Subject: Radio-controlled aircraft tug for our stations

We handle aircraft at regional airports and build our own ground equipment. We need a towbarless tug that one person steers by radio, walking beside the aircraft. We plan 40 a year.

It has to move aircraft up to 30 t with up to 5,500 kg on the nose gear, at 5 km/h on the level, and up short 2 % slopes more slowly. Nose tyres run from 400 to 570 mm in diameter, and gears are up to 440 mm wide over the tyres. The aircraft stands braked during pick-up, so its wheel must not be rolled or dragged. Carry it at least 100 mm clear of the ground. The nose leg must never see more than 3,000 N m of twist.

Our hangars are packed. The tug must turn round within a 5 m circle and stay under 600 mm high. For our trailers it may be 3.0 m long, 2.2 m wide and 2,200 kg. Nothing may hang lower than 60 mm while it drives, because of door rails and cable covers.

A shift is eight moves of 300 m, with the tug returning empty, then an overnight charge from an ordinary outlet. It works in closed hangars and out on the apron in rain, slush and de-icing fluid. Drips on coated hangar floors have cost us contracts. Anyone standing beside it must be able to stop it, and with a dead battery we must still be able to set the aircraft down.

Material, bought parts and labour should stay within 45,000 dollars a tug.

Our shop machines, welds, cuts and forms metal, paints and assembles. Regional suppliers do castings, forgings, plating, heat treatment, mouldings, rubber and electronics.

The designer's answer:

**What the nose wheel asks for**

The nose load is 5,500 × 9.81 = 54 kN. With about 375 kg of lifting gear, the lift carries 57.6 kN. On the level, 30 t of aircraft and 1.9 t of tug at 1.5 % rolling resistance need 4.7 kN; a 2 % slope adds 6.3 kN.

The wheel may not be rolled, so the tug comes from its side. Two fixed ramps slide in fore and aft of the tread, and the whole cradle rises.

**Where the load sits, and other choices**

| Question | Option | Outcome |
|---|---|---|
| Cradle position | Behind a through axle | At least 0.6 m behind it: 5.5 × 0.6 = 3.3 t m. All 1.9 t of tug at the casters, 1.58 m ahead, gives 3.0 t m. It tips. |
| | Between the drive wheels | Chosen; the casters carry only the tug |
| Steering | Steered front wheels, 60° | The nose corner sweeps a 5.1 m circle; too wide |
| | Two separately driven wheels | Chosen; 4.14 m circle |
| Lift | Hydraulic cylinders | Hoses and oil over coated floors |
| | Four screw jacks | Four gearboxes and shafts round an open U |
| | One winch, four ropes | Chosen; one bought drive |
| Battery | Lithium | Saves mass we needn't save, at a higher price |
| | Lead-gel, 4 × 65 kg | Chosen for the cost aim |

The frame is therefore a low wedge with two box arms. They leave a well 1,130 mm wide, in which a platform hangs. A toothed ring on the platform carries the cradle, and a quarter of the ring opens as a gate.

**Driving beside the well**

A gearmotor is 392 mm long and can't stand at the axle, where the well is. It fits 720 mm ahead, between the outer wall and the spine. A 20B chain on 12 and 25 teeth brings its torque back. With the 20.6 gearbox the ratio is 42.9, so 3,000 rpm gives 70 rpm and 6 km/h on a 457 mm tyre.

| Axis | Needed | Available |
|---|---|---|
| Wheels, level at 5 km/h | 4.7 kN | about 6.7 kN from two 5 kW motors |
| Wheels, 2 % slope | 11 kN | 2 × 2,400 / 0.2285 = 21 kN peak |
| Lift | 57.6 kN | 69 kN after sheave losses |
| Turntable | about 560 N m at 2 % roller friction | 130 × 180/19 = 1,230 N m |
| Gate, lock, ratchets | hand force | operator |

Peak chain pull is 2,400 / 0.127 = 19 kN, against roughly 95 kN at break. The large sprocket brings the chain down to 89 mm above the floor, and a welded skid closes it in at 72 mm. Ahead of it, a finger from under the belly could reach the chain through the guard panel's slot for tensioning. A hood welded to the panel covers the slot and the sprocket's hub; the gaps at its corners are under 6 mm.

Each drive tyre carries about 3.3 t. The stub axle is weakest at its 65 mm seat: 32.4 kN × 117 mm gives 140 MPa nominal. The 1.5 mm fillet there raises it about 2.2 times, to 310 MPa; heat-treated 42CrMo4 of this size yields at 650.

**Lifting on ropes**

Each corner hangs in two falls, so a 7 mm rope carries 57.6 / 8 = 7.2 kN, or 8.3 at the drum with sheave losses, against 45 kN at break. Its life over sheaves of 14 rope diameters has to be worked out. The stroke is 190 mm. The winch has a brake, a hand release and a crank square, so an aircraft can be set down without power.

Ropes can't take the towing force. At the top of the stroke, tongues on the arms' skirts enter slots in the platform. If one tongue a side takes the peak pull, the bearing stress is 10.5 kN / (12 × 10) = 88 MPa.

The platform's narrow front bridge is two 10 mm plates, 90 mm wide and 40 mm apart. With the rollers evenly loaded it sees about 180 MPa, against 355 at yield; the turned table loads them unevenly, and that sum is still to be done. Its two rollers stand in open, rounded seats instead of notches.

**Ring, gate and cradle**

The ring lies on eight track rollers, and four more on eccentric sleeves centre it. A slipping clutch limits the leg's twist. At 260 N m it would let through 2,460 N m plus 560 of roller friction, just over the limit. It's set to 200 N m, still above the motor's 130, and lets through 200 × 180/19 = 1,895 N m plus the friction.

Each ramp takes 27 kN down and, on its 50° face, 32 kN outward. A 450 mm tyre with the packer flat sits on the bend below, at 57°: 42 kN. Above 530 mm the packer must be out, or the tyre wedges on the 73° face. The shut gate closes the ring against that spreading. Even if the 16 mm lock pin took all 42 kN, double shear would give 104 MPa.

One ramp position can't serve every tyre. Three bolt positions, with a packer on edge, flat or taken out, cover 350 to 600 mm.

**Making forty a year**

The volume doesn't repay patterns or dies, so plate is cut, tabled below, and welded. The ring turns at 3 rpm, so laser-cut teeth with 1 mm backlash will do, and hobbing a 1,092 mm wheel is saved.

| Pieces | Material | Process and what it asks |
|---|---|---|
| Frame, platform | Mostly S355, 10 to 15 mm | Laser or saw, weld, galvanise; drain holes in closed arms |
| Ring and gate plates | S355 | Laser with teeth; lock and hinge holes finished after welding |
| Ring cap, lower plates of ring and gate | S690QL | Laser; the lower plates are welded with little heat, to keep their strength |
| Roller tracks | Wear steel 450 HB | Laser, ground ends, welded warm |
| Axles, lock and sheave pins | 42CrMo4 | Turned |
| Hubs, sheaves | C45 | Turned |
| Wear pads, shoes | Phosphor bronze | Turned; pads faced to suit the frame |
| Covers, bins, lids | DC01, 3 mm | Laser, bend, powder coat |
| Cradle pads | Acetal | Cut from sheet |

Bought in are the gearmotors, winch, table drive, casters, tyres, bearings, chains, ratchets, batteries and controls.

**Power and cables**

Four 12 V, 200 Ah batteries give 9.6 kWh. Eight loaded moves and empty returns take about 4.8 kWh at 70 % efficiency. The 1,200 W charger restores that overnight.

One stop button breaks the plus line and one the minus, so either lets the brakes close. The wires of the well and tail lamps run inside the arms. The table motor's slack cable lies in a tray on the platform. The gate sensor also sits on the platform, so the ring needs no wiring.

**Assembly and service**

The frame is welded and galvanised, and then its axle sleeves are bored in line. Sheaves, axles, hubs, gearmotors and chains follow, then the winch. The platform is built up on a bench with ring, gate and ramps, raised into the well and roped. Controls, batteries and covers come last. Three lids open the winch, controls and charger; jack screws tension the chains.

**Check against the brief**

| Target | Verdict |
|---|---|
| 5,500 kg nose load | Lift meets it. Not met throughout: with the table turned under full load, we estimate that S355 would yield locally at the ring cap's first screw holes, the lower plate's inner corners and the gate's lower eye. These three pieces are therefore of S690QL, with nearly twice the yield strength. Whether that's enough has to be worked out for every table angle; thicker lower plates would cost ground clearance |
| 30 t at 5 km/h; 2 % slope | Met by calculation on dry ground; the slope needs a grip of 11 / 65 = 0.17 at full nose load, more at less. Grip in slush and motor heat on slopes to be tested |
| Tyres 400 to 570 mm | Met, 350 to 600, with resetting |
| Gear 440 mm wide | Met: ramps 490, opening 600 |
| No rolling at pick-up | Side entry avoids it only if the tug stops centred: a 450 mm tyre has about 39 mm of room each way, and the first ramp to touch would push it. A centring guide or sensor must be added |
| 100 mm clear | To be tested: about 124 at worst for a tyre that keeps its shape (530, packer out), less what it sinks as it flattens |
| Twist 3,000 N m | Not shown: 1,895 + 560 of roller friction = 2,455 with the wheel centred, but the 21 kN peak pull adds 21 for each mm off centre. That passes 3,000 at 26 mm, and a 440 mm gear has 80 each way. The cradle must centre it, or the peak pull come down; the friction is to be tested |
| 5 m circle | Met, 4.14 m |
| 3.0 × 2.2 × 0.6 m | Met: 2.63 × 1.93 × 0.50 |
| 2,200 kg | Met, 1,900 |
| 60 mm underneath | To be tested: 72 with the platform up, less what the loaded tyres give and wear off; past 12 in all, the tyres must be changed or the skid raised. While it creeps round the nose wheel, the lowered platform hangs at 14, which misses the 60: can you keep pick-ups clear of rails and cable covers? |
| Eight moves, overnight charge | Not shown: 4.8 of 9.6 kWh, but gel cells give less at the 195 A of a loaded move and in the cold, and lamps and controls aren't counted. To be worked out from the maker's discharge curves, then tested |
| Weather | To be tested; the battery bay is open below along its outer edges, its units sealed or covered |
| No drips | No hydraulics; gearbox seals and chain oil to be tested |
| Stop from beside it | Met, two buttons |
| One person steers by radio | Receiver drawn; steering and range to be tested |
| Set down without power | Met by hand crank |
| 45,000 dollars | Not costed; gel batteries, laser-cut teeth and welded plate serve it |

Other points stay open. The parts list asks for drive tyres rated for 3.3 t at 5 km/h, which a supplier has yet to confirm. The sensor watches the gate, not the lock pin, and a stuck pin could let the gate open under load. A second sensor on the platform must see the pin home before the winch lifts; how it tells the pin from the steel track has to be worked out. The loaded ring parts need inspection at every service.

**A ring that may yield or open under an aircraft**

The model that follows doesn't yet have the pin sensor or anything to centre the wheel. Both hold up its release, and so do the sums for the three ring parts and the front bridge at every table angle and your answer on pick-ups near rails and cable covers.

design.py (build123d, millimetres) builds the pieces and their assembly, and ends with product, the parts list, where each made piece names the folder of its shop programs. Its other words: bodies: what moves as one, the first standing still; joins: how the copies of a body hold; joints: a tree, each at 0 in the pose drawn; stops: copies that meet at the end of a range; couples: gears, screws, belts and cables; rolls: how it runs on the floor; springs: their two ends; cables: drawn only; order: each copy with the way it comes from, and how far; show: about six seconds of the product at work; along: threaded on before the wire is fixed; carries: the load of its use; yearly: how many are made in a year; spec: the ratings, loads, sizes and flows of such a product; drives: what moves each axis; tools: tool points with their payload. Part 1 of 5:

FILE: design.py
"""Radio-controlled towbarless aircraft tug. The origin is on the floor under the drive axle; the nose points to -y; right and left are as seen from the nose."""

from functools import cache
from math import acos, asin, atan2, cos, degrees, hypot, pi, radians, sin, sqrt, tan

from build123d import *


# Stock
SLAB, PLATE, WEB, STRIP, BAND, SHEET, THIN = 15, 12, 10, 6, 4, 3, 2
FOLD_R = 3
EDGE_BREAK = 0.3  # on the cut edges that a hand meets
CLEAR = {4: 4.5, 5: 5.5, 6: 6.6, 8: 9, 10: 11, 12: 13.5, 14: 15.5, 16: 17.5}
PITCH = {4: 0.7, 5: 0.8, 6: 1, 8: 1.25, 10: 1.5, 12: 1.75, 14: 2, 16: 2, 20: 2.5}
FINE = 1.5  # pitch of the M18, M24 and M35 fine threads
SIDES = (1, -1)

# Body
HALF_WIDTH, TAIL_Y, NOSE_Y = 962.5, 665, -1965
DECK_Z, BELLY_Z = 450, 132
UNDER_DECK, FLOOR_Z = DECK_Z - PLATE, BELLY_Z + SLAB
WELL_R, WELL_Y = 565, 20
ARM_X, WING_X, WING_Y = 795, 955, -228
DECK_FRONT, TONGUE_X, TONGUE_Y = -625, 275, -649
TAIL_SLOT, WING_SLOTS, SLOT_SIZE = (760, 605), ((868, -455), (868, -355)), (80, 28)
STOP_AT, STOP_SCREWS, STOP_TRAVEL = (865, -548), 54, 7
STOP_HOLE_D = CLEAR[5] + 0.1
KNOB_HOLE = 60  # in the deck, over the turntable's release knob
TAIL_HOLES, TAIL_HOLE_D = ((622, 364), (622, 407)), 20  # y and z in the skirts and outer walls
FLAG_L, FLAG_W = 26, 30  # oval plates, each with a small bolt at one end
SKIRT_FLAGS = ((622, 407, -90), (334, 356, 90))  # y and z of the other end, and the way to the bolt
DECK_HOLE, DECK_HOLE_D, WALL_HOLE = (595, 640), 14, (617, 238)
CLAMP_AT, CLAMP_R, CLAMP_TIP, CLAMP_TIP_R, CLAMP_BOLT = (596, -585), 40, (552, -515), 22, 50
CLAMP_TURN = degrees(atan2(CLAMP_TIP[1] - CLAMP_AT[1], CLAMP_TIP[0] - CLAMP_AT[0]))
CLAMP_BOLT_AT = tuple(Vector(*CLAMP_AT) + Vector(CLAMP_BOLT, 0).rotate(Axis.Z, CLAMP_TURN))[:2]
BIG_WASHER = (13, 37, 3)  # ISO 7093 M12
GRIP_X0, GRIP_X1, GRIP_INNER, GRIP_END = 590, 772, 462, 640

# Covers and lids
COVER_Z, COVER_EDGE, COVER_STRIP, COVER_END = DECK_Z + SHEET, -597, 905, -255
SLOPE_Y, SLOPE = -650, 5.5
COVER_X, LID_X = 302, 300
BROW_Y, BROW_X = -1878, 750
CHIN_Z, CHIN_FOOT = 170, 108
CORNER = Vector(795, -1910, 224)
KNEE_Y = -885
ARCH_R, BIN_ARCH_R = 295, 310
SEAMS, SEAM_GAP, LID_LIP, LID_LIP_X = (-1085, -1472), 3, 25, 292
HANDLE_X, HANDLE_YS, HANDLE_SPAN = 268, (-875, -1280, -1645), 117
CROSS_Y, CROSS_R, STATUS_X = -1280, 100, 189
LATCH_Y, CAM_T, PLUG_Y = -1560, 4, -1062
SEAL = (580, 15, 4.5)  # foam, squeezed by a third in the seams between the lids
POLE_GUARD, POLE_GUARD_AT = (80, 460), (325, -1320)
EYE_AT = (58, -46)  # on the brow, from its inner top corner
HEADLAMP_AT, GRILLE, GRILLE_BARS, GRILLE_PITCH, GRILLE_LEAN = (348, -4), (180, 32), 5, 30, 35
BIN_X, BIN_Y, BIN_TOP, BIN_CORNER = 950, 655, 436, (878, 584)
BIN_STEP_X, BIN_STEP_Z, BIN_NOTCH_X, BIN_NOTCH_Z = 622, 336, 750, 336
TAILLAMP_X, TAILLAMP_Z, TAIL_SLOTS, TAIL_SLOT_PITCH = 700, 245, 15, 15.5
BIN_FRONT, BIN_SCREWS = 322, ((860, 390), (860, 540))
FILM, STRIPE, STRIPE_Z = 0.5, 52, 152
LAMP_SIZE, LAMP_STUDS, LAMP_LUG, LAMP_GLAND = (186, 44, 28), ((-60, -31), (60, -31)), 2, 12
WELL_LAMP = (-235, 405)

# Frame
SKIRT_X, MAIN_X, OUTER_X, SPINE_X, RAIL_X = 570, 636, 713, 300, 694
ARM_END, FRONT_Y, OUTER_END = BIN_Y - SHEET, -596, -830
BULKHEAD_Y = FRONT_Y - PLATE
CROSS_WALL_Y, FLOOR_X, FLOOR_NOSE, RAIL_END = -1344, 860, -1935, -1800
LEDGE_X, LEDGE_W, LEDGE_ENDS = 280, 40, (-665, -1845)
CUSHION, CUSHION_L, CUSHION_YS = 2, 360, (-890, CROSS_Y, -1662)
LEDGE_DROP = SHEET + CUSHION + STRIP
LATCH_BAR_Y, LATCH_BAR_W = LATCH_Y + 50, 40
NOSE_SCREWS = ((-1878, 271), (-1906, 218))  # y and z
LOOM, TABLE_HOLE, GROMMET_D = (686, 412), (257, 334), 28  # x and z where cables pass the front wall
MOTOR_WINDOW, WIRE_SLOT = (-760, 195), (-1800, 275)  # y and z where they pass the spines
BRAKE_WINDOW = (-745, 366)  # under the rear lid, a hand reaches the brake release levers through the spines
WINDOW_SIZE, WIRE_SLOT_SIZE = (170, 76, 16), (64, 30, 12)
TONGUES = ((427, 115), (-305, 105))  # y and width of the seats that take the towing force
TONGUE_LAND, TONGUE_DEPTH, TONGUE_TAPER, TONGUE_PLAY = 14, 30, 14, 1.5  # their sides are parallel at the root, so the play stays the same when the ropes stretch

# Wheels and drives
AXLE_Z, TYRE_W, TRACK_X, RIM_R = 228.5, 162, 881, 101.5  # 18 x 7-8 on a 4.33R-8 rim
LUGS, TYRE_GRIP = 22, 2.5  # the tyre's bore is this much under the rim's radius
STUDS, STUD_R, SPIGOT_D = 5, 70, 94  # hub pattern 5 x 140 x 94
HUB_X = OUTER_X + PLATE
# Axle and hub, outward from the arm's outer face
SLEEVE_D, AXLE_D, SLEEVE_L = 110, 80, HUB_X - MAIN_X
COLLAR_D, COLLAR_T, AXLE_FILLET = 100, 6, 1.5
INNER_BEARING, OUTER_BEARING = (65, 100, 23), (40, 80, 24.75)  # 32013 and 32208
CONE_PLAY, CUP_PRESS = 0.02, 0.08  # both cones slide on the standing axle (g6); both cups are pressed into the hub
HUB_START, INNER_AT, OUTER_AT, HUB_FACE, HUB_END, HUB_D = 15, 39, 128, 170, 184, 170
NUT_AT, NUT_D, AXLE_END = OUTER_AT + OUTER_BEARING[2], 35, 169
SPROCKET_AT, SPROCKET_T, SPROCKET_BORE, SPROCKET_SCREWS, SPROCKET_R = 23, 18, 120, 6, 72
AXLE_TAP, STUD_TAP, SPROCKET_TAP = 48, 32, 25
HUBCAP_D, HUBCAP_PITCH, HUBCAP_L = 85, 2, 11
CHAIN_PITCH, ROLLER_D, CHAIN_INNER, LINKS = 31.75, 19.05, 19.56, 64  # ISO 606 20B-1
CHAIN_PINS = 43.2  # the width over the pins; the connecting link adds 6.1, on the inboard side
BIG_TEETH, SMALL_TEETH = 25, 12
CHAIN_X = HUB_X + SPROCKET_AT + SPROCKET_T / 2
GEARBOX_Y, GEARBOX_W, GEARBOX_L, MOTOR_RISE, OUTPUT_D = -720, 180, 135, 78, 50
GEARBOX_BOLTS = ((70, 130), (-70, 130), (72, 0), (-72, -66))  # rearward and up from the output shaft
SHAFT_SHOULDER, SHAFT_END, MOTOR_KEY_L = CHAIN_X - SPROCKET_T / 2 - OUTER_X, 105, 63
JACK_AT, JACK_L, TAKE_UP, SLACKEN = (608, 200), 35, 16, 3  # the take-up is half a link; slackened, the screw stays 7 short of the platform's front sheave
JACK_BOSS_D = 32
SPACER_L, GUARD_FRONT, GUARD_SCREWS = 58, -300, ((215, 400), (238, 165), (-265, 250))
GUARD_X = HUB_X + SPACER_L  # leaves 15 for the tyre to bulge under load
SKID, SKID_R = ((OUTER_END, BELLY_Z), (-40, 72), (82, 72), (170, 142)), 14  # y and z of the underside of the skid below each chain
GUARD_TOP, GUARD_STEP, PANEL_SCREWS = UNDER_DECK - 2, GUARD_FRONT + 15, ((-350, AXLE_Z), (-570, AXLE_Z))
CASTER_X, CASTER_Y, CASTER_D, CASTER_W, TRAIL, CASTER_Z = 470, -1577, 305, 80, 60, 342
SWEEP_R, CASTER_ARCH, CASTER_ARCH_Z, HOUSING_Z = CASTER_D / 2 + TRAIL + 9.5, 150, 280, 290
CASTER_BOLTS = [(x, y) for x in (-70, 70) for y in (-52.5, 52.5)]  # plate 175 x 140

# Lift
STROKE, ROPE_D = 190, 7
SHEAVE_R, SHEAVE_D, SHEAVE_W, BUSH_D, JOURNAL_D = 50, 114, 15, 28, 25
GROOVE_R, GROOVE_ANGLE, GROOVE_LIP = 0.53 * ROPE_D, 35, 0.8  # flared, with rounded lips
PIN_THREAD, PIN_HEX, PIN_HEAD, JOURNAL_L, BOSS_D = 18, 32, 8, 16, 40
KEEPER_GAP, KEEPER_BEND, KEEPER_R, KEEPER_TAIL = 1.5, 35, 10, 8  # a bent strip stands this close to each sheave's rim, so a slack rope stays in its groove
WEAR_D, WEAR_T, WEAR_PLAY = 56, 5, 1  # the wear pads are faced to leave this play in the welded frame
STANDOFF = WEB + JOURNAL_L / 2
CHEEK_X = MAIN_X - WEAR_PLAY - WEAR_T - PLATE
ROPE_X, ROPE_Y = CHEEK_X - STANDOFF, FRONT_Y + STANDOFF
UPPER_Z, LOWER_Z = UNDER_DECK - STANDOFF, 398
REAR_SHEAVE_Y, FRONT_SHEAVE_Y = 562, ROPE_Y + SHEAVE_R
CORNER_X, UPPER_X, LOWER_X, CENTRE_Y = 540, 95, 220, ROPE_Y - SHEAVE_R
SHELF_Z = LOWER_Z - STANDOFF - PLATE
SKIRT_PIN, PIN_ACCESS = (REAR_SHEAVE_Y - 2 * SHEAVE_R, UPPER_Z - SHEAVE_R), 42
PIN_FLAG = (*SKIRT_PIN, 90)
ROPE_ENDS = ((ROPE_X, REAR_SHEAVE_Y + SHEAVE_R), (ROPE_X, FRONT_SHEAVE_Y + SHEAVE_R))
HANGER_Z, HANGER_T, HANGER_TAP, ROPE_END_L = 380, 25, 20, 68
SHOE_Z, SHOE_D, SHOE_L, SHOE_PLAY = 385, 30, 18, 5  # the shoes only lead the platform to the tongues
WINCH_Y, DRUM_D, DRUM_L = -835, 120, 400
DRUM_Z = (UPPER_Z + LOWER_Z - DRUM_D - ROPE_D) / 2  # the drum takes the ropes midway between the last sheaves' planes, 3 degrees off each
WINCH_BOLTS = [(x, y) for x in (-150, 150) for y in (-130, 130)]

# Platform, at the top of its stroke
PLATFORM_Z, PLATFORM_GAP, PLATFORM_R = 298, 40, 480
BOX_Z = PLATFORM_Z - WEB - PLATFORM_GAP
BOX_MID = BOX_Z + PLATFORM_GAP / 2
PLATFORM_FRONT, PLATFORM_REAR, PLATFORM_WAIST = -588, 635, 600
HORN = ((355, 400), (480, PLATFORM_REAR))
FOLLOWER_D, FOLLOWER_W, FOLLOWER_LIP, FOLLOWER_STUD = 72, 29, 0.8, 49.5  # KR72
FOLLOWER_THREAD, FOLLOWER_PLAIN = 24, 24.5  # the stud's last 25 are M24 x 1.5
CARRY_R, CARRY_STEP = 512, 36
CARRY_ANGLES = range(36, -217, -CARRY_STEP)
GUIDE_ANGLES = (38, 142, 218, 322)
BLOCK_W, CARRY_BLOCK_L, GUIDE_BLOCK_D, INNER_WEB_R = 60, 49, 45, 505
ECCENTRIC, ECCENTRIC_D, ECCENTRIC_HEX, ECCENTRIC_HEAD = 3, 34, 50, 10  # sets a guide roller that far in or out, to suit the welded ring and platform
HOLD_DOWN_R, HOLD_DOWN_ANGLES, HOLD_DOWN_D = 510, (18, 162, 234, 306), 40  # pads that leave the turntable 2 of lift
HORN_EYE = (494, 427)
SIDE_PLATE_YS, SIDE_PLATE_FOOT, SIDE_PLATE_HOLES = (-345, 275), 45, (-290, 220)
SIDE_PLATE_H = 100
SENSOR_AT, SENSOR_D, SENSOR_L, SENSOR_NUT_H, SENSOR_GAP = (372, 341), 18, 35, 4, 4  # looks down on the shut gate's lower plate
SENSOR_LAP, SENSOR_LEAD, LEAD_HOLE_D = 4, (-25, 130), 14  # the plate ends this far past the sensor's axis; the lead comes up beside the table drive
TRAY_X0, TRAY_X1, TRAY_Y, TRAY_W, TRAY_H, TRAY_SCREWS = -255, 215, -570, 34, 30, (-215, 175)

# Turntable
MODULE, RING_TEETH, PINION_TEETH, BACKLASH = 6, 180, 19, 1
RING_R = MODULE * (RING_TEETH / 2 + 1)
TRACK_RIM = RING_R + 2  # the guide rollers run on the track, clear of the teeth
GUIDE_R = TRACK_RIM + FOLLOWER_D / 2 + 0.7
TRACK_Z, TRACK_R = BOX_MID + FOLLOWER_D / 2, 479
RING_Z, RING_T = TRACK_Z + WEB, 15
RING_TOP = RING_Z + RING_T
CAP_R0, CAP_R1, CAP_T = 445, 531, 20
CAP_TOP = RING_TOP + CAP_T
CAP_SIDE_SCREWS = [(r, a) for a in (18, -20, -43) for r in (468, 510)] + [(510, 0), (464, -66), (464, -82)]  # radius and angle, alike on both sides
CAP_FORK_SCREWS = [(484, 38.5), (484, 34), (515, 34), (514, 139.3), (485, 139), (514, 144), (464, 147)]
CAP_BOLT, CAP_BOLT_HEAD, CAP_BOLT_L = (515, 38.5), (19, 25), 30  # its tall hexagon stands beside the lock
CAP_HOLES, CAP_HOLE_D, CAP_NOTCH = ((490, 24), (500, -71)), 26, (425, -28)
CHORD_HOLE_YS, CHORD_HOLE_D, CHORD_ROW_XS = (355, 395), 22, (52, 155)  # in the ring and gate plates, behind the pads
TOP_SCREWS = [(460, a) for a in (57, 67, 83, 95, 110, 126)] + [(502, 95), (502, 126)]
TOP_SEAM, TOP_SEAM_R, TOP_SEAM_ENDS, TOP_SLOT, TOP_HOLE = 1.5, 476, (54, 92), (497, 53), (500, 110)  # the seam between the gate's top and its handle plate
CRADLE_X, CRADLE_Y = 310, 300
BEAM_W, BEAM_H, BEAM_WALL, BEAM_R, RING_BEAM_L, GATE_BEAM_L = 50, 90, 8, 12, 2 * CRADLE_X, 606
CORNER_L = BEAM_W / 2 + 3
BEAM_Z = RING_Z - BEAM_H
BEAM_SCREWS, PAD_SCREWS, PAD_T, PAD_H = 220, 260, 10, 108
PIVOT_D, PIVOT_PLAY, PIVOT_LEAD_IN = 25, 0.1, 0.5  # the gate's lower pivot, a spigot on its lug, which keeps the loaded gate from tipping
PIVOT_LUG_T, PIVOT_LUG_R, PIVOT_LUG_TAIL = 14, 25, (-90, -20)  # the tail: along the rim from the hinge, and outward
BEAM_DOWEL, BEAM_DOWEL_D, BEAM_DOWEL_L = 280, 20, 50  # beside the hinge, a dowel leads that thrust from lug and lower plate into the side beam
CHORD_Y = CRADLE_Y + PAD_T
HINGE_ANGLE, HINGE_R, KNUCKLE_R, HINGE_D = 134, 516, 35, 16
KNUCKLE_BACK, TRACK_LUG = 29, TRACK_RIM - HINGE_R
HINGE = Vector(HINGE_R, 0).rotate(Axis.Z, HINGE_ANGLE)
GATE_R, LOCK_Y, GATE_SWING = 721, 355, 93.5
LOCK = Vector(HINGE.X + sqrt(GATE_R**2 - (HINGE.Y - LOCK_Y) ** 2), LOCK_Y)
GATE_SILL, TIP_X, TIP_GAP = LOCK_Y - 28, LOCK.X + 26, 2
TOOTH_JOINT = (43.2, 42.9)  # where the gate's teeth end, and the ring's
GATE_POST, GATE_POST_D = (268, 375), 25
GATE_PLAY, GATE_LOWER_T = 1, 5  # the play in the fork covers the scatter of the ring plate's thickness; it is milled off the gate plate's underside, so both tracks lie flush under load
LEAD_IN, LEAD_IN_L = 3, 12  # ramps that lift a sagging gate into the fork
TRACK_TAPER, TRACK_TAPER_L = 0.4, 5  # ramps that ease the rollers over the track's joints; on the gate's track they rise by its play, which a roller lifts it through
GATE_BRACKET, GATE_BRACKET_Y = (120, 60, 5, 50), 420  # width, height, wall and length of the box section under the gate
PIN_D, PIN_HOLE = HINGE_D - 0.05, HINGE_D + 0.25  # hinge pin and lock pin; their holes in track and gate are drilled after welding, with the gate shut
# The lock: a sprung pin through cap, gate and track, which half a turn of its lever draws up. The cam has no rest at its top, so the pin always drops into a shut gate
LOCK_STROKE, LOCK_TURN, LOCK_Z = 24, 180, RING_TOP + 0.5
LOCK_LEAD = 360 * LOCK_STROKE / LOCK_TURN
LOCK_THREAD, LOCK_THREAD_L, LOCK_BODY_D, LOCK_NUT_H = 24, 34, 22, 12
LOCK_GUIDE, LOCK_POINT, STEM_D = 14, 2.5, 10  # the locked pin is guided over this length
SPRING_D, SPRING_WIRE, SPRING_COILS, SPRING_FREE, SPRING_L = 13.2, 1.2, 10, 55, 43
LEVER_D, LEVER_GRIP_D, LEVER_L, LEVER_SLOT, CAM_PLAY = 6, 12, 50, 8, 0.1
LEVER_Z = LOCK_GUIDE + SPRING_L + 7
GATE_HANDLE = (0, 497)
PINION_ANGLE, TABLE_SHAFT, PINION_HUB_D, PINION_L = 234, 25, 50, 38
PINION_Z, PINION_FACE = RING_Z + 3, 20  # clear of the track, however the ring lifts
PINION_R = MODULE * (RING_TEETH + PINION_TEETH) / 2
TABLE_FEET = ((-15, 85), (56, 72), (-23, -80))  # outward and along the rim from the pinion
RAMP = ((320, 388), (266, 388), (238, 298), (186, 236), (186, 210))  # x and z of the face that the tyre meets
RAMP_T, RAMP_R, RAMP_L, RAMP_SLOTS, RAMP_SLOT_PITCH = 6, 14, 490, 8, 22
BAR_X, BAR_Z, BAR_D = 342, 370, 25
CHEEK_YS, RIB_YS = (RAMP_L / 2 - WEB / 2, 171), (25, 105)  # of a ramp's cheeks and ribs
BAR_L = RAMP_L - 1
# Each ramp is bolted down in one of three places, and leans on its beam over a packer: on edge for tyres from 350, flat for 450 to 550, taken out for tyres to 640
PACKER, PACKER_WALL, PACKER_PINS, PACKER_PIN_Z, PACKER_PIN_D = (30, 70), 3, 140, 29, 10
RAMP_SHIFTS, RAMP_BACK = (PACKER[0] - PACKER[1], 0, PACKER[0]), CRADLE_X - PACKER[0]
RAMP_FOOT, RAMP_BOLT, RIB_HEEL = ((338, RAMP_L / 2), (394, RIB_YS[1])), (372, 65), 362
FOOT_TOP = RING_TOP + WEB
RATCHET_Y, RATCHET_SWING, RATCHET_GRIP, REEL_AT, REEL_D, STRAP_W = -sum(CHEEK_YS) / 2, 54.9, (85, 100), (-25, 82), 76, 50

# Supply and control
BATTERY, BATTERY_FOOT, BATTERY_X, BATTERY_YS = (522, 240, 218), (516, 234), 585, (-960, -1214)
BATTERY_PLAY = 3  # all round the catalogue size of the cases
BATTERY_BAY = (BATTERY[0] + 2 * BATTERY_PLAY, BATTERY_YS[0] - BATTERY_YS[1] + BATTERY[1] + 2 * BATTERY_PLAY)
POLE_X, POLE_Y, POLE_H, POLE_STEP, POLE_STEP_X = -225, 60, 6, 24, -165  # the poles stand in a step of the lid
POLE_TOP, BOOT_D, BOOT_H = BATTERY[2] - POLE_STEP + POLE_H, 34, 20
TIE_XS, TIE_Y = (450, 750), sum(BATTERY_YS) / 2
BOX_Y, BOX_SIZE, BASE_SIZE = -1235, (530, 380, 80), (510, 360)
BASE_Z = FLOOR_Z + THIN + WEB
BOX_SCREWS = [(x, y) for x in (-70, 70) for y in (-165, 165)]
# Each unit: its size, and where its copies stand (x, y, turn)
UNITS = {
    "Inverter": ((155, 212, 62), ((170, -1168, 0), (-170, -1168, 0))),
    "DC controller": ((150, 110, 45), ((170, -1350, 0), (-170, -1350, 180))),
    "Contactor": ((100, 70, 75), ((0, -1120, 0),)),
    "Fuse block": ((140, 120, 40), ((0, -1230, 0),)),
    "Return bar": ((140, 70, 25), ((0, -1340, 0),)),
    "Converter": ((120, 160, 55), ((160, -1615, 0),)),
    "Receiver": ((120, 160, 55), ((-160, -1615, 0),)),
    "Display": ((110, 130, 70), ((0, -1615, 0),)),
    "Charger": ((320, 190, 90), ((0, -1795, 0),)),
    "Main fuse": ((150, 60, 40), ((0, -1458, 0),)),
}
BOXED = ("Inverter", "DC controller", "Contactor", "Fuse block", "Return bar")
POSTS = {
    "Inverter": {"u": (30, 72), "v": (0, 72), "w": (-30, 72), "feedback": (0, 36), "plus": (0, 0), "minus": (0, -36), "can": (0, -72)},
    "DC controller": {"minus": (-50, 0), "plus": (-18, 0), "can": (14, 0), "motor": (48, 0)},
    "Contactor": {"in": (30, 0), "out": (0, 0), "coil": (-30, 0)},
    "Fuse block": {"in": (0, 15), "direct": (24, 34), "right": (50, 25), "left": (-50, 25), "table": (50, -25), "winch": (-50, -25), "aux": (14, -25), "charge": (-14, -25)},
    "Return bar": {"in": (0, 10), "right": (28, 10), "left": (-28, 10), "table": (42, -10), "winch": (-42, -10), "aux": (14, -10), "charge": (-14, -10)},
    "Converter": {"plus": (-30, 40), "minus": (0, 40), "out": (30, 40)},
    "Receiver": {"can": (-20, 40), "aerial": (20, 40), "inhibit": (25, -45)},
    "Display": {"can": (0, 35)},
    "Charger": {"inhibit": (-135, 60), "plus": (-100, 60), "minus": (-70, 60), "mains inlet": (30, 60), "earth": (100, 60)},
    "Main fuse": {"right": (55, 0), "left": (-55, 0)},
}
POST_D, POST_H, FOOT_T = 16, 12, 8
EARTH_AT, EARTH_LUG_L = (205, -1735), 14
BOARD, BOARD_T, BOARD_DROP = 172, 1.6, 30
BOARD_HOLES = [(x, y) for x in (-77, 77) for y in (-77, 77)]
# Sockets round the edge of the board, whose parts face down: its +x is the tug's left
SOCKET_EDGE, SOCKET_PITCH = 74, 26
SOCKET_ROWS = {
    (0, -1): ("supply", "display", "arrow ahead", "contactor", "radio"), (0, 1): ("table drive", "right drive", "arrow back", "left drive", "winch drive"),
    (1, 0): ("nose left", "status left", "arrow left", "well left", "tail left"), (-1, 0): ("nose right", "status right", "arrow right", "well right", "tail right"),
}
SOCKETS = {name: (x * SOCKET_EDGE + abs(y) * (k - 2) * SOCKET_PITCH, y * SOCKET_EDGE + abs(x) * (k - 2) * SOCKET_PITCH) for (x, y), row in SOCKET_ROWS.items() for k, name in enumerate(row)}


def top_z(y, below=0.0):
    """Height of the sloping top at y, or of a plane that far under it."""
    return COVER_Z + (y - SLOPE_Y) * tan(radians(SLOPE)) - below / cos(radians(SLOPE))


def on_top(x, y):
    return Vector(x, y, top_z(y))


def along_slope(y):
    return (y - SLOPE_Y) / cos(radians(SLOPE))


def polar(r, angle):
    return r * cos(radians(angle)), r * sin(radians(angle))


TOP = Plane(on_top(0, SLOPE_Y), x_dir=(1, 0, 0), z_dir=(0, -sin(radians(SLOPE)), cos(radians(SLOPE))))
BROW_TOP, BROW_FOOT = on_top(COVER_X, BROW_Y), Vector(COVER_X, NOSE_Y, CHIN_Z)
BROW_NORMAL = (BROW_FOOT - BROW_TOP).cross(CORNER - BROW_FOOT).normalized()
BROW = Plane(BROW_TOP, x_dir=(BROW_TOP - BROW_FOOT).cross(BROW_NORMAL), z_dir=BROW_NORMAL)
BROW_EDGE = TOP.z_dir.cross(BROW_NORMAL).normalized()
BROW_END = BROW_TOP + BROW_EDGE * ((BROW_X - COVER_X) / BROW_EDGE.X)
KNEE, KNEE_FOOT, CORNER_FOOT = on_top(HALF_WIDTH, KNEE_Y), Vector(HALF_WIDTH, KNEE_Y, BELLY_Z), Vector(CORNER.X, CORNER.Y, CHIN_FOOT)
CHIN = Plane((COVER_X, NOSE_Y, 0), x_dir=(CORNER.X - COVER_X, CORNER.Y - NOSE_Y, 0), z_dir=(CORNER.Y - NOSE_Y, COVER_X - CORNER.X, 0))
FLANK = Plane((CORNER.X, CORNER.Y, 0), x_dir=(HALF_WIDTH - CORNER.X, KNEE_Y - CORNER.Y, 0), z_dir=(KNEE_Y - CORNER.Y, CORNER.X - HALF_WIDTH, 0))
FLANK_L = hypot(HALF_WIDTH - CORNER.X, KNEE_Y - CORNER.Y)
BROW_TILT = degrees(atan2(BROW_EDGE.dot(BROW.y_dir), BROW_EDGE.dot(BROW.x_dir)))
HEADLAMP = BROW.location * Rot(0, 0, BROW_TILT) * Pos(HEADLAMP_AT[0], HEADLAMP_AT[1] - LAMP_SIZE[1] / 2 - 4)
TAILLAMP = Plane((TAILLAMP_X, BIN_Y, TAILLAMP_Z), x_dir=(0, 0, -1), z_dir=(0, -1, 0)).location * Rot(0, 180, 0)
LOW = (Align.CENTER, Align.CENTER, Align.MIN)
HIGH = (Align.CENTER, Align.CENTER, Align.MAX)


# Sketching and sheet-metal tools

def outline(*points):
    """A flat face through (x, y) points; a third number rounds that corner."""
    with BuildSketch() as sketch:
        area = sum(a[0] * b[1] - b[0] * a[1] for a, b in zip(points, points[1:] + points[:1]))
        Polygon(*[p[:2] for p in (points if area > 0 else points[::-1])], align=None)
        for x, y, r in (p for p in points if len(p) > 2):
            fillet(sketch.vertices().sort_by_distance((x, y, 0))[0], r)
    return sketch.sketch


def both(points):
    """The points and their mirror images in x."""
    return [(s * x, y) for s in SIDES for x, y in points]


def whole(*half):
    """A symmetric outline from its right half."""
    return outline(*half, *[(-p[0], *p[1:]) for p in half[::-1]])


def holes(points, d):
    with Locations(*[tuple(p)[:2] for p in points]):
        Circle(d / 2, mode=Mode.SUBTRACT)


def slots(points, length, width, angle=0):
    with Locations(*points):
        SlotOverall(length, width, rotation=angle, mode=Mode.SUBTRACT)


def rod(d, z0, z1, at=(0, 0), mode=Mode.ADD):
    with Locations((*at, min(z0, z1))):
        Cylinder(d / 2, abs(z1 - z0), align=LOW, mode=mode)


def bore(d, z0, z1, at=(0, 0)):
    rod(d, z0, z1, at, Mode.SUBTRACT)


def block(x0, x1, y0, y1, z0, z1, mode=Mode.ADD):
    with Locations(((x0 + x1) / 2, (y0 + y1) / 2, (z0 + z1) / 2)):
        Box(abs(x1 - x0), abs(y1 - y0), abs(z1 - z0), mode=mode)


def hexagon(flats, z0, z1, mode=Mode.ADD):
    with BuildSketch(Plane.XY.offset(z0)) as sketch:
        RegularPolygon(flats / 2, 6, major_radius=False)
    add(Solid.extrude(sketch.sketch.face(), (0, 0, z1 - z0)), mode=mode)


def turned(*profile, mode=Mode.ADD):
    """Revolves (radius, z) points about z."""
    revolve(Plane.XZ * outline(*profile), Axis.Z, mode=mode)


def blind(d, depth, place):
    """A blind tapped hole, down from that place, with the tap drill's run-out and point."""
    core, end = (d - PITCH[d]) / 2, depth + 3 * PITCH[d]
    section = outline((0, 0), (d / 2, 0), (d / 2, -depth), (core, -depth), (core, -end), (0, -end - 0.6 * core))
    add(place * Solid.revolve((Plane.XZ * section).face(), 360, Axis.Z), mode=Mode.SUBTRACT)


def countersinks(points, d, z):
    """For ISO 10642 heads."""
    with Locations(*[(*p, z) for p in points]):
        CounterSinkHole(CLEAR[d] / 2, 1.12 * d, depth=z, counter_sink_angle=90)


def bevel(a, b, z, rise, width=LEAD_IN_L):
    """Grinds a ramp along the edge from a to b, which has the metal on its left; the face at z is cut back by rise at the edge, upward for an underside."""
    a, b = Vector(*a), Vector(*b)
    section = outline((0, z), (width, z), (0, z + rise))
    add(Solid.extrude((Plane(a, x_dir=Vector(a.Y - b.Y, b.X - a.X), z_dir=b - a) * section).face(), b - a), mode=Mode.SUBTRACT)


def facet(*points):
    """A flat face through points in space, anticlockwise from outside."""
    return Face(Wire.make_polygon([Vector(p) for p in points]))


def pierced(face, *cuts):
    left = max(Compound([face]).cut(*cuts).faces(), key=lambda f: f.area)
    return left if left.normal_at().dot(face.normal_at()) > 0 else -left


def behind(points, plane, depth):
    """Clips a polygon to what lies that far behind a plane."""
    height = lambda p: (p - plane.origin).dot(plane.z_dir) + depth
    kept = []
    for a, b in zip(points, points[1:] + points[:1]):
        kept += [a] * (height(a) <= 0)
        if height(a) * height(b) < 0:
            kept.append(a + (b - a) * (height(a) / (height(a) - height(b))))
    return kept


def folded(facets, folds, t=SHEET, r=FOLD_R):
    """A folded sheet from its outside facets. folds: (parent, flange) pairs; a flange that is shorter than its parent gets reliefs."""
    facets, bends = list(facets), []
    for i, j in folds:
        n, m = facets[i].normal_at(), facets[j].normal_at()
        way, angle, centre = n.cross(m).normalized(), n.get_angle(m), facets[i].center()
        out, on, back = way.cross(n), way.cross(m), (r + t) * tan(radians(angle / 2))
        root = next(Vector(v) for v in facets[j].vertices() if abs((Vector(v) - centre).dot(n)) < 1e-4)
        span = lambda face, across, at: sorted((Vector(v) - root).dot(way) for v in face.vertices() if abs((Vector(v) - root).dot(across) - at) < 1e-4)
        strip = lambda across, u0, u1, v0, v1: facet(*(root + way * u + across * v for u, v in ((u0, v0), (u1, v0), (u1, v1), (u0, v1))))
        flange, parent = span(facets[j], on, 0), span(facets[i], out, 0) or span(facets[j], on, 0)
        u0 = flange[0] - (t if parent[0] < flange[0] - 2 * t else 30)
        u1 = flange[-1] + (t if parent[-1] > flange[-1] + 2 * t else 30)
        facets[i] = pierced(facets[i], strip(out, u0, u1, -back, 30))
        facets[j] = pierced(facets[j], strip(on, u0 - 30, u1 + 30, -30, back))
        flange, parent = span(facets[j], on, back), span(facets[i], out, -back)
        a, b = (root - out * back + way * u for u in (max(flange[0], parent[0]), min(flange[-1], parent[-1])))
        bends.append(Solid.revolve(facet(a, b, b - n * t, a - n * t), angle, Axis(a - n * (r + t), way)))
    first, *rest = [Solid.extrude(f, f.normal_at() * -t) for f in facets] + bends
    return first.fuse(*rest, tol=1e-4)


def bent(points, t, r):
    """The section of a bent strip that lies to the left of a line of points."""
    points = [Vector(*p) for p in points]
    ways = [(b - a).normalized() for a, b in zip(points, points[1:])]
    lefts = [Vector(-w.Y, w.X) for w in ways]
    near, far = [tuple(points[0])[:2]], [tuple(points[0] + lefts[0] * t)[:2]]
    for p, a, b in zip(points[1:], lefts, lefts[1:]):
        turns_left = a.cross(b).Z > 0
        near.append((p.X, p.Y, r + t * turns_left))
        far.append((*tuple(p + (a + b) * (t / (1 + a.dot(b))))[:2], r + t * (not turns_left)))
    return outline(*near, tuple(points[-1])[:2], tuple(points[-1] + lefts[-1] * t)[:2], *far[::-1])


# Covers, lids and bins; the right-hand ones are drawn in place, the left-hand ones are their mirror images

def mirrored(part):
    with BuildPart() as piece:
        add(mirror(part, Plane.YZ, mode=Mode.PRIVATE))
    return piece.part


@cache
def make_cover_top_right():
    with BuildSketch(Plane.XY.offset(COVER_Z)) as flat:
        add(outline((COVER_X, SLOPE_Y), (HALF_WIDTH, SLOPE_Y), (HALF_WIDTH, COVER_END), (COVER_STRIP, COVER_END, 6), (COVER_STRIP, COVER_EDGE, 45), (COVER_X, COVER_EDGE, 6)))
        with Locations(CLAMP_AT):
            Circle(CLAMP_R)
        holes([CLAMP_AT], CLEAR[12])
    with BuildSketch() as grille:
        RectangleRounded(*GRILLE, 2)
        with GridLocations(GRILLE_PITCH, 0, GRILLE_BARS, 1):
            Rectangle(5, 2 * GRILLE[1], rotation=-GRILLE_LEAN, mode=Mode.SUBTRACT)
    slope = facet(on_top(COVER_X, SLOPE_Y), BROW_TOP, BROW_END, KNEE, on_top(HALF_WIDTH, SLOPE_Y))
    brow = pierced(facet(BROW_TOP, BROW_FOOT, CORNER, BROW_END), *(HEADLAMP * grille.sketch).faces(), BROW.location * Pos(*EYE_AT) * Circle(CLEAR[12] / 2))
    chin = facet(BROW_FOOT, (COVER_X, NOSE_Y, CHIN_FOOT), CORNER_FOOT, CORNER)
    with BuildPart() as cover:
        add(folded([slope, flat.sketch.face(), brow, chin], [(0, 1), (0, 2), (2, 3)]))
    return cover.part


@cache
def make_cover_side_right():
    flat = Plane.XY.offset(COVER_Z)

    def inside(*points):
        points = list(points)
        for plane in (TOP, flat, BROW, CHIN):
            points = behind(points, plane, SHEET)
        for a, b in ((TOP, flat), (TOP, BROW), (BROW, CHIN)):  # clear of the top's bend radii
            ridge = {flat.origin.Z: TOP.origin, BROW.origin.Z: BROW_TOP, CHIN.origin.Z: BROW_FOOT}[b.origin.Z]
            points = behind(points, Plane(ridge, z_dir=a.z_dir + b.z_dir), (FOLD_R + SHEET) / cos(radians(a.z_dir.get_angle(b.z_dir) / 2)) - FOLD_R * cos(radians(a.z_dir.get_angle(b.z_dir) / 2)) + 0.01)
        return facet(*points)

    side = inside(KNEE_FOOT, Vector(HALF_WIDTH, COVER_END, BELLY_Z), Vector(HALF_WIDTH, COVER_END, COVER_Z), on_top(HALF_WIDTH, SLOPE_Y), KNEE)
    side = pierced(side, Plane.YZ.offset(HALF_WIDTH) * Pos(0, AXLE_Z) * Circle(ARCH_R))
    flank = inside(CORNER_FOOT, KNEE_FOOT, KNEE, CORNER)
    shoulder = inside(CORNER, KNEE, BROW_END)
    edge = Plane(BROW_END, x_dir=KNEE - BROW_END, z_dir=shoulder.normal_at())
    shoulder = pierced(shoulder, *(edge * Pos(x, -18) * outline((-w / 2 - 3, -w / 2, 2), (w / 2 - 3, -w / 2, 2), (w / 2 + 3, w / 2, 2), (-w / 2 + 3, w / 2, 2)) for x, w in ((20, 18), (48, 15), (73, 12), (93, 7))))
    with BuildPart() as cover:
        add(folded([flank, side, shoulder], [(0, 2), (0, 1)]))
    return cover.part


def make_cover_top_left():
    return mirrored(make_cover_top_right())


def make_cover_side_left():
    return mirrored(make_cover_side_right())


def lid_panel(y0, y1, *cuts):
    """A lid's sloping face from y0 forward to y1, with its holes: (points, diameter), x and y in the plane of the slope."""
    handles = [(s * HANDLE_X, along_slope(y) + d * HANDLE_SPAN / 2) for y in HANDLE_YS if y1 < y < y0 for s in SIDES for d in SIDES]
    with BuildSketch(TOP) as panel:
        add(whole((LID_X, along_slope(y0)), (LID_X, along_slope(y1))))
        holes(handles, CLEAR[6])
        for points, d in cuts:
            holes(points, d)
    return panel.sketch.face()


def lid_lip(y, way):
    """The lip that is folded down from a lid's edge at y and drops into the ledges' notches; way is the direction it faces."""
    a, b = on_top(way * LID_LIP_X, y), on_top(-way * LID_LIP_X, y)
    return facet(b, a, a - TOP.z_dir * LID_LIP, b - TOP.z_dir * LID_LIP)


CROSS = (0, along_slope(CROSS_Y))
MARKERS = [(CROSS_R, 0, 0), (-CROSS_R, 0, 0), (0, CROSS_R, 90), (0, -CROSS_R, 90), (STATUS_X, 0, 90), (-STATUS_X, 0, 90)]


def make_rear_lid():
    front = SEAMS[0] + SEAM_GAP / 2
    flat = facet((-LID_X, SLOPE_Y, COVER_Z), (LID_X, SLOPE_Y, COVER_Z), (LID_X, COVER_EDGE, COVER_Z), (-LID_X, COVER_EDGE, COVER_Z))
    with BuildPart() as lid:
        add(folded([lid_panel(SLOPE_Y, front, ([(0, along_slope(PLUG_Y))], 10)), flat, lid_lip(front, -1)], [(0, 1), (0, 2)]))
    return lid.part


def make_middle_lid():
    rear, front = SEAMS[0] - SEAM_GAP / 2, SEAMS[1] + SEAM_GAP / 2
    panel = lid_panel(rear, front, ([(x, CROSS[1] + y) for x, y, _ in MARKERS], 10.5), ([CROSS], 12.5), ([(x, CROSS[1] + y) for x, y in BOARD_HOLES], CLEAR[4]))
    with BuildPart() as lid:
        add(folded([panel, lid_lip(rear, 1), lid_lip(front, -1)], [(0, 1), (0, 2)]))
    return lid.part


def make_front_lid():
    rear = SEAMS[1] - SEAM_GAP / 2
    with BuildPart() as lid:
        add(folded([lid_panel(rear, BROW_Y, ([(0, along_slope(LATCH_Y))], 22.5)), lid_lip(rear, 1)], [(0, 1)]))
    return lid.part


def make_nose_panel():
    """Its side flanges are screwed to the spines from inside."""
    foot = Vector(NOSE_Y, CHIN_Z)
    way = (Vector(BROW_Y, BROW_TOP.Z) - foot).normalized()
    length = (Vector(BROW_Y, BROW_TOP.Z) - foot).length - 2 * SHEET
    at = lambda up, back: tuple(foot + way * up + Vector(way.Y, -way.X) * back)[:2]
    across = lambda a, b: facet((-LID_X, *a), (-LID_X, *b), (LID_X, *b), (LID_X, *a))
    flanges = []
    for s in SIDES:
        with BuildSketch(Plane.YZ.offset(s * LID_X)) as flange:
            add(outline(at(45, 0), at(length - 12, 0), (*at(length - 32, 48), 10), (*at(45, 48), 10)))
            holes(NOSE_SCREWS, CLEAR[8])
        flanges.append(flange.sketch.face() if s > 0 else -flange.sketch.face())
    with BuildPart() as panel:
        add(folded([across(at(length, 0), at(0, 0)), across(at(0, 0), (NOSE_Y, CHIN_FOOT)), *flanges], [(0, 1), (0, 2), (0, 3)]))
    return panel.part


@cache
def make_bin_right():
    (x1, y1), low = BIN_CORNER, BIN_NOTCH_Z + 34
    back = Plane((0, BIN_Y, 0), x_dir=(1, 0, 0), z_dir=(0, -1, 0))
    with BuildSketch(back) as rear:
        add(outline((BIN_STEP_X, BELLY_Z, 10), (x1, BELLY_Z), (x1, low), (x1 - 20, low - 8), (x1 - 75, BIN_NOTCH_Z, 90), (BIN_NOTCH_X, BIN_NOTCH_Z, 12), (BIN_NOTCH_X, UNDER_DECK - 1),
                    (SKIRT_X, UNDER_DECK - 1), (SKIRT_X, BIN_STEP_Z, 8), (BIN_STEP_X, BIN_STEP_Z, 12)))
        slots([(TAILLAMP_X, TAILLAMP_Z - 70 + k * TAIL_SLOT_PITCH) for k in range(TAIL_SLOTS)], 40, 8)
    width = hypot(BIN_X - x1, BIN_Y - y1)
    with BuildSketch(Plane((BIN_X, y1, 0), x_dir=(x1 - BIN_X, BIN_Y - y1, 0), z_dir=(BIN_Y - y1, BIN_X - x1, 0))) as corner:
        add(outline((0, BELLY_Z), (width, BELLY_Z), (width, low), (width - 8, low), (40, BIN_TOP, 45), (0, BIN_TOP)))
        holes([(width / 2, BELLY_Z - 38)], 110)  # drain
    with BuildSketch(Plane.YZ.offset(BIN_X)) as side:
        add(outline((200, BELLY_Z), (y1, BELLY_Z), (y1, BIN_TOP), (200, BIN_TOP)))
        holes([(0, AXLE_Z)], 2 * BIN_ARCH_R)
        fillet(side.vertices().sort_by(Axis.X)[:2], 5)
    with BuildPart() as shell:
        add(folded([corner.sketch.face(), -rear.sketch.face(), side.sketch.face()], [(0, 1), (0, 2)]))
    return shell.part


@cache
def make_bin_liner_right():
    x0, x1, (cx, cy) = HUB_X + 2, BIN_X - SHEET, BIN_CORNER
    with BuildPart() as liner:
        extrude(Plane.YZ.offset(x0) * bent([(250, BIN_TOP - 6), (BIN_FRONT, 285), (BIN_FRONT, FLOOR_Z), (ARM_END, FLOOR_Z)], SHEET, FOLD_R), amount=x1 - x0, dir=(1, 0, 0))
        extrude(outline((cx - 12, ARM_END), (x1, cy - 12), (x1, ARM_END)), amount=FLOOR_Z + SHEET, mode=Mode.SUBTRACT)
        for at in BIN_SCREWS:
            bore(CLEAR[8], FLOOR_Z, FLOOR_Z + SHEET, at)
    return liner.part


def make_bin_left():
    return mirrored(make_bin_right())


def make_bin_liner_left():
    return mirrored(make_bin_liner_right())


def skid_z(y):
    """Height of the underside of the skid's long front slope."""
    (y0, z0), (y1, z1) = SKID[:2]
    return z0 + (z1 - z0) * (y - y0) / (y1 - y0)


@cache
def make_guard_right():
    x, top, foot = GUARD_X + THIN, GUARD_TOP, FLOOR_Z
    with BuildSketch(Plane.YZ.offset(x)) as wall:
        add(outline((GUARD_FRONT, foot), (GUARD_STEP, foot), (GUARD_STEP, skid_z(GUARD_STEP), 10), *[(*p, 20) for p in SKID[1:]], (262, foot, 15), (262, 290, 40), (235, top, 15), (GUARD_FRONT, top)))
        holes([(0, AXLE_Z)], HUB_D + 12)
        holes(GUARD_SCREWS, CLEAR[10])
    flap = facet((x - THIN, GUARD_FRONT, foot), (BIN_X - 10, GUARD_FRONT, foot), (BIN_X - 10, GUARD_FRONT, top), (x - THIN, GUARD_FRONT, top))
    with BuildPart() as guard:
        add(folded([-wall.sketch.face().moved(Pos(-THIN, 0, 0)), flap], [(0, 1)], THIN))
    return guard.part


def make_guard_left():
    return mirrored(make_guard_right())


@cache
def make_guard_panel():  # closes the chain's channel ahead of the guard, under the cover
    front, rear, toe = OUTER_END + 2, GUARD_FRONT - THIN - 1, GUARD_STEP - 2
    with BuildPart() as panel:
        with BuildSketch():
            add(outline((front, skid_z(front), 5), (toe, skid_z(toe), 3), (toe, FLOOR_Z - 2, 3), (rear, FLOOR_Z - 2), (rear, GUARD_TOP, 5), (DECK_FRONT, GUARD_TOP), (front, GUARD_TOP - 30, 20)))
            slots([(GEARBOX_Y + (SLACKEN - TAKE_UP) / 2, AXLE_Z)], MOTOR_HUB_D + 6 + SLACKEN + TAKE_UP, MOTOR_HUB_D + 6)
            holes(PANEL_SCREWS, CLEAR[10])
        extrude(amount=THIN)
    return panel.part

@cache
def make_panel_hood():
    """Welded over the guard panel's slot, it keeps fingers off the chain; z = 0 is the panel's face."""
    x, y, h = (MOTOR_HUB_D + SLACKEN + TAKE_UP) / 2 + 9, MOTOR_HUB_D / 2 + 9, OUTER_X + SHAFT_END + 5 - GUARD_X
    back = FOLD_R + THIN + 1
    walls = [facet(*[Vector(u, -v, z).rotate(Axis.Z, 90 * k) for u, z in ((back - w, 0), (w - back, 0), (w - back, h), (back - w, h))]) for k, (w, v) in enumerate(((x, y), (y, x)) * 2)]
    with BuildPart() as hood:
        add(folded([facet((-x, -y, h), (x, -y, h), (x, y, h), (-x, y, h)), *walls], [(0, k) for k in range(1, 5)], THIN))
    return hood.part


@cache
def make_grip_strip():
    edge = COVER_EDGE + 3
    with BuildPart() as grip:
        with BuildSketch():
            add(outline((GRIP_INNER, edge, 5), (GRIP_X1, edge, 5), (GRIP_X1, 548, 8), (728, 560, 18), (728, GRIP_END, 22), (628, GRIP_END, 16), (622, 600, 16), (GRIP_X0, 592, 8), (GRIP_X0, WELL_Y), (GRIP_INNER, WELL_Y)))
            holes([(0, WELL_Y)], 2 * GRIP_X0)
            holes([CLAMP_AT], 2 * CLAMP_R + 4)
            holes([CLAMP_BOLT_AT], 24)
        extrude(amount=SHEET)
    return grip.part


@cache
def make_cover_clamp():
    reach = hypot(CLAMP_TIP[0] - CLAMP_AT[0], CLAMP_TIP[1] - CLAMP_AT[1])
    lean = degrees(acos((CLAMP_R - CLAMP_TIP_R) / reach))
    (x0, y0), (x1, y1) = polar(CLAMP_R, lean), polar(CLAMP_TIP_R, lean)
    with BuildPart() as clamp:
        with BuildSketch():
            with BuildLine():
                ThreePointArc((x0, y0), (-CLAMP_R, 0), (x0, -y0))
                Line((x0, -y0), (reach + x1, -y1))
                ThreePointArc((reach + x1, -y1), (reach + CLAMP_TIP_R, 0), (reach + x1, y1))
                Line((reach + x1, y1), (x0, y0))
            make_face()
            holes([(0, 0)], CLEAR[12])
            holes([(CLAMP_BOLT, 0)], CLEAR[8])
        extrude(amount=STRIP)
    return clamp.part


def flag(pin_hole=0):
    """An oval plate from the origin to its bolt on +x."""
    with BuildPart() as plate:
        with BuildSketch():
            with Locations((FLAG_L / 2, 0)):
                SlotCenterToCenter(FLAG_L, FLAG_W)
            holes([(FLAG_L, 0)], CLEAR[8])
            if pin_hole:
                holes([(0, 0)], pin_hole)
        extrude(amount=BAND)
    return plate.part


@cache
def make_flag():  # without a pin behind it
    return flag()


@cache
def make_pin_flag():  # lies under a skirt pin's nut
    return flag(PIN_THREAD + 0.5)


def reflector(*points):
    """A strip of retro-reflective film."""
    with BuildPart() as film:
        extrude(outline(*points), amount=FILM)
    return film.part


@cache
def make_side_reflector():
    return reflector((KNEE_Y + 1, STRIPE_Z), (-335, STRIPE_Z, 8), (-335, STRIPE_Z + STRIPE, 8), (KNEE_Y + 1, STRIPE_Z + STRIPE))


@cache
def make_flank_reflector():
    return reflector((16, STRIPE_Z, 8), (FLANK_L - 1, STRIPE_Z), (FLANK_L - 1, STRIPE_Z + STRIPE), (16, STRIPE_Z + STRIPE, 8))


@cache
def make_nose_reflector():
    return reflector((22, 130, 8), (478, STRIPE_Z, 8), (478, STRIPE_Z + STRIPE + 2, 8), (22, 160, 8))


@cache
def make_bin_reflector():
    return reflector((322, STRIPE_Z, 8), (566, STRIPE_Z, 8), (566, STRIPE_Z + STRIPE, 8), (322, STRIPE_Z + STRIPE, 8))


@cache
def make_tail_reflector():
    return reflector((742, STRIPE_Z, 8), (858, STRIPE_Z, 8), (858, STRIPE_Z + STRIPE, 8), (742, STRIPE_Z + STRIPE, 8))


@cache
def make_seam_seal():
    return strip(*SEAL)


@cache
def make_pole_guard():  # keeps a dented cover off the batteries' poles
    return strip(*POLE_GUARD, SHEET)


def make_latch_cam():  # a quarter turn takes it under the latch bar
    with BuildPart() as cam:
        with BuildSketch():
            with Locations((22, 0)):
                SlotOverall(68, 24)
            Rectangle(8.3, 8.3, mode=Mode.SUBTRACT)
        extrude(amount=CAM_T)
    return cam.part


# The welded frame. Upright plates are drawn flat: (y, z) for those that run along the tug, (x, z) for those across it

STOP_POINTS = both([(STOP_AT[0] + s * STOP_SCREWS / 2, STOP_AT[1]) for s in SIDES])


def make_deck():
    with BuildPart() as deck:
        with BuildSketch():
            add(whole((TONGUE_X, TONGUE_Y, 8), (TONGUE_X, DECK_FRONT, 6), (WING_X, DECK_FRONT, 12), (WING_X, WING_Y, 12), (ARM_X, WING_Y, 20), (ARM_X, TAIL_Y, 30), (WELL_R, TAIL_Y, 15), (WELL_R, WELL_Y)))
            holes([(0, WELL_Y)], 2 * WELL_R)
            slots(both([TAIL_SLOT, *WING_SLOTS]), *SLOT_SIZE, 90)
            holes(both([STOP_AT]), 26)
            holes(STOP_POINTS, STOP_HOLE_D)
            holes(both([CLAMP_AT]), 12)
            holes(both([CLAMP_BOLT_AT]), 8)
            holes(both([DECK_HOLE]), DECK_HOLE_D)
            holes([polar(PINION_R, PINION_ANGLE)], KNOB_HOLE)
            holes(both([(CORNER_X, FRONT_SHEAVE_Y), (UPPER_X, CENTRE_Y)]), PIN_THREAD)
        extrude(amount=PLATE)
    return deck.part


def unit_holes(name):
    """The two fixing holes of each copy of an electrical unit."""
    (w, d, _), places = UNITS[name]
    return [(x + s * (w / 2 - 10), y + s * (d / 2 - 8)) for x, y, _ in places for s in SIDES]


def make_floor():
    with BuildPart() as floor:
        with BuildSketch():
            add(whole((OUTER_X, BULKHEAD_Y), (OUTER_X, OUTER_END), (FLOOR_X, OUTER_END, 10), (FLOOR_X, CROSS_WALL_Y - WEB - 10, 10), (RAIL_X + 25, CROSS_WALL_Y - 60, 20), (RAIL_X + 25, -1880, 20), (LID_X, FLOOR_NOSE)))
            holes(both([(CASTER_X, CASTER_Y)]), 2 * SWEEP_R)
            holes([(x, WINCH_Y + y) for x, y in WINCH_BOLTS], 14)
            holes(both([(x, TIE_Y) for x in TIE_XS]), 10)
            holes([(x, BOX_Y + y) for x, y in BOX_SCREWS], 8)
            holes([EARTH_AT, *(p for name in UNITS if name not in BOXED for p in unit_holes(name))], 6)
            holes(both([(250, -660), (250, -1900), (360, -650)]), 25)  # drains
        extrude(amount=SLAB)
    return floor.part


def make_front_wall():
    with BuildPart() as wall:
        with BuildSketch():
            add(whole((OUTER_X, BELLY_Z), (OUTER_X, UNDER_DECK), (SPINE_X - 11, UNDER_DECK), (SPINE_X - 11, SHELF_Z)))
            slots(both([(150, 288)]), 200, 34)
            holes(both([(ROPE_X - SHEAVE_R, LOWER_Z - SHEAVE_R)]), PIN_THREAD)
            holes(both([JACK_AT]), 12)
            holes([*both([LOOM]), TABLE_HOLE], GROMMET_D)
        extrude(amount=PLATE)
    return wall.part


@cache
def make_jack_boss():  # carries the jack screw's thread on toward the gearbox
    return ring(12, JACK_BOSS_D, SLAB)


@cache
def make_main_wall():
    with BuildPart() as wall:
        with BuildSketch():
            add(outline((FRONT_Y, BELLY_Z), (ARM_END, BELLY_Z), (ARM_END, UNDER_DECK), (FRONT_Y, UNDER_DECK)))
            holes([(0, AXLE_Z)], SLEEVE_D + 0.4)
            with Locations(*[(y, SHOE_Z - STROKE / 2) for y in (REAR_SHEAVE_Y, FRONT_SHEAVE_Y)]):
                RectangleRounded(SHOE_D + SHOE_PLAY, STROKE + SHOE_D, 12, mode=Mode.SUBTRACT)
            holes([WELL_LAMP], GROMMET_D)
            holes([WALL_HOLE], 8)
            holes([SKIRT_PIN], PIN_ACCESS)  # a sheave pin goes in here from inside the arm
        extrude(amount=PLATE)
    return wall.part


@cache
def make_outer_wall():
    top, notch, ahead = 402, 32, GEARBOX_Y - 30 - TAKE_UP
    with BuildPart() as wall:
        with BuildSketch():
            keel = [*[(*p, SKID_R + STRIP) for p in SKID[1:3]], (SKID[3][0] - 13, BELLY_Z)]  # carries the chain skid
            low, high, deep = TAILLAMP_Z - LAMP_SIZE[0] / 2 - 4, TAILLAMP_Z + LAMP_SIZE[0] / 2 + 4, ARM_END - LAMP_SIZE[2] - 4
            lamp_notch = [(ARM_END, low), (deep, low, 6), (deep, high, 6), (ARM_END, high)]
            add(outline(SKID[0], *keel, (ARM_END, BELLY_Z), *lamp_notch, (ARM_END, UNDER_DECK), (DECK_FRONT, UNDER_DECK), (DECK_FRONT - 20, top, 10), (GEARBOX_Y + notch, top, 6),
                        (GEARBOX_Y + notch, AXLE_Z - notch, 26), (ahead, AXLE_Z - notch, 26), (ahead, top, 6), (OUTER_END, top, 20)))
            holes([(0, AXLE_Z)], SLEEVE_D + 0.4)
            slots([(GEARBOX_Y + y + (SLACKEN - TAKE_UP) / 2, AXLE_Z + z) for y, z in GEARBOX_BOLTS], CLEAR[12] + SLACKEN + TAKE_UP, CLEAR[12])  # for tensioning the chain
            holes([(FRONT_SHEAVE_Y, SHOE_Z)], SHOE_D + 6)  # the front guide shoe goes in here
            holes([(REAR_SHEAVE_Y, SHOE_Z)], 20)  # for the rear shoe's screw
            holes(TAIL_HOLES, TAIL_HOLE_D)
            holes(GUARD_SCREWS + PANEL_SCREWS, 10)
        extrude(amount=PLATE)
    return wall.part


@cache
def make_chain_skid():  # with the outer wall and the guard, it closes the chain in from below and behind
    with BuildPart() as skid:
        extrude(bent([*SKID, (SKID[-1][0], GUARD_TOP)], STRIP, SKID_R), amount=GUARD_X - HUB_X - 1)
    return skid.part


@cache
def make_skirt():
    z, edge = PLATFORM_Z, 325
    flank = lambda y, s: [(y + s * 22, z, 8), (y, z), (y, z - TONGUE_LAND), (y - s * TONGUE_TAPER, z - TONGUE_DEPTH, 10)]
    seat = lambda y, w: [*flank(y + w / 2, 1), *flank(y - w / 2, -1)[::-1]]
    end = TONGUES[1][0] - TONGUES[1][1] / 2 - 35
    with BuildPart() as skirt:
        with BuildSketch():
            add(outline((ARM_END, UNDER_DECK), (ARM_END, BIN_STEP_Z), (560, BIN_STEP_Z, 30), *seat(*TONGUES[0]), (300, edge, 60), (-150, edge, 60), *seat(*TONGUES[1]), (end, edge, 20), (end, UNDER_DECK)))
            holes([SKIRT_PIN], PIN_THREAD)
            holes([WELL_LAMP], 20)
            holes(TAIL_HOLES, TAIL_HOLE_D)
            holes([Vector(y, z) + Vector(*polar(FLAG_L, way)) for y, z, way in (*SKIRT_FLAGS, PIN_FLAG)], 8)
            holes([(WELL_LAMP[0] + y, WELL_LAMP[1] + z) for y, z in LAMP_STUDS], 5)
        extrude(amount=PLATE)
    return skirt.part


def strip(length, width, t, tapped=(), d=0):
    """A plain rectangle of plate, from the origin."""
    with BuildPart() as piece:
        with BuildSketch():
            Rectangle(length, width, align=Align.MIN)
            if tapped:
                holes(tapped, d)
        extrude(amount=t)
    return piece.part


@cache
def make_arm_floor():
    with BuildPart() as floor:
        with BuildSketch():
            Rectangle(OUTER_X - MAIN_X - PLATE, ARM_END - FRONT_Y, align=(Align.CENTER, Align.MIN))
            holes([(0, y) for y in (40, 450, 800, 1200)], 25)  # drains for the zinc bath
        extrude(amount=WEB)
    return floor.part


@cache
def make_spine():
    under, front, rear = lambda y: (y, top_z(y, LEDGE_DROP)), CASTER_Y - CASTER_ARCH, CASTER_Y + CASTER_ARCH
    with BuildPart() as spine:
        with BuildSketch():
            add(outline((BULKHEAD_Y, FLOOR_Z), (BULKHEAD_Y, UNDER_DECK), (LEDGE_ENDS[0] + 8, UNDER_DECK), under(LEDGE_ENDS[0]), under(-880), (-880, 300, 20), (-1300, 300, 20), under(-1300), under(BROW_Y + 8),
                        (FLOOR_NOSE + 5, 215), (FLOOR_NOSE + 5, FLOOR_Z), (front, FLOOR_Z), (front, CASTER_ARCH_Z, 90), (rear, CASTER_ARCH_Z, 90), (rear, FLOOR_Z)))
            with Locations(MOTOR_WINDOW, BRAKE_WINDOW):
                RectangleRounded(*WINDOW_SIZE, mode=Mode.SUBTRACT)
            with Locations(WIRE_SLOT):
                RectangleRounded(*WIRE_SLOT_SIZE, mode=Mode.SUBTRACT)
            holes(NOSE_SCREWS, 8)
        extrude(amount=WEB)
    return spine.part


@cache
def make_ledge():
    notch = LID_LIP_X + 1 - LEDGE_X
    with BuildPart() as ledge:
        with BuildSketch():
            add(outline(*[(x, along_slope(y)) for x, y in ((0, LEDGE_ENDS[0]), (0, LEDGE_ENDS[1]), (LEDGE_W, LEDGE_ENDS[1]), (LEDGE_W, LEDGE_ENDS[0]))]))
            with Locations(*[(0, along_slope(y)) for y in SEAMS]):
                Rectangle(2 * notch, SEAM_GAP + 2 * (SHEET + FOLD_R) + 0.4, mode=Mode.SUBTRACT)
        extrude(amount=STRIP)
    return ledge.part
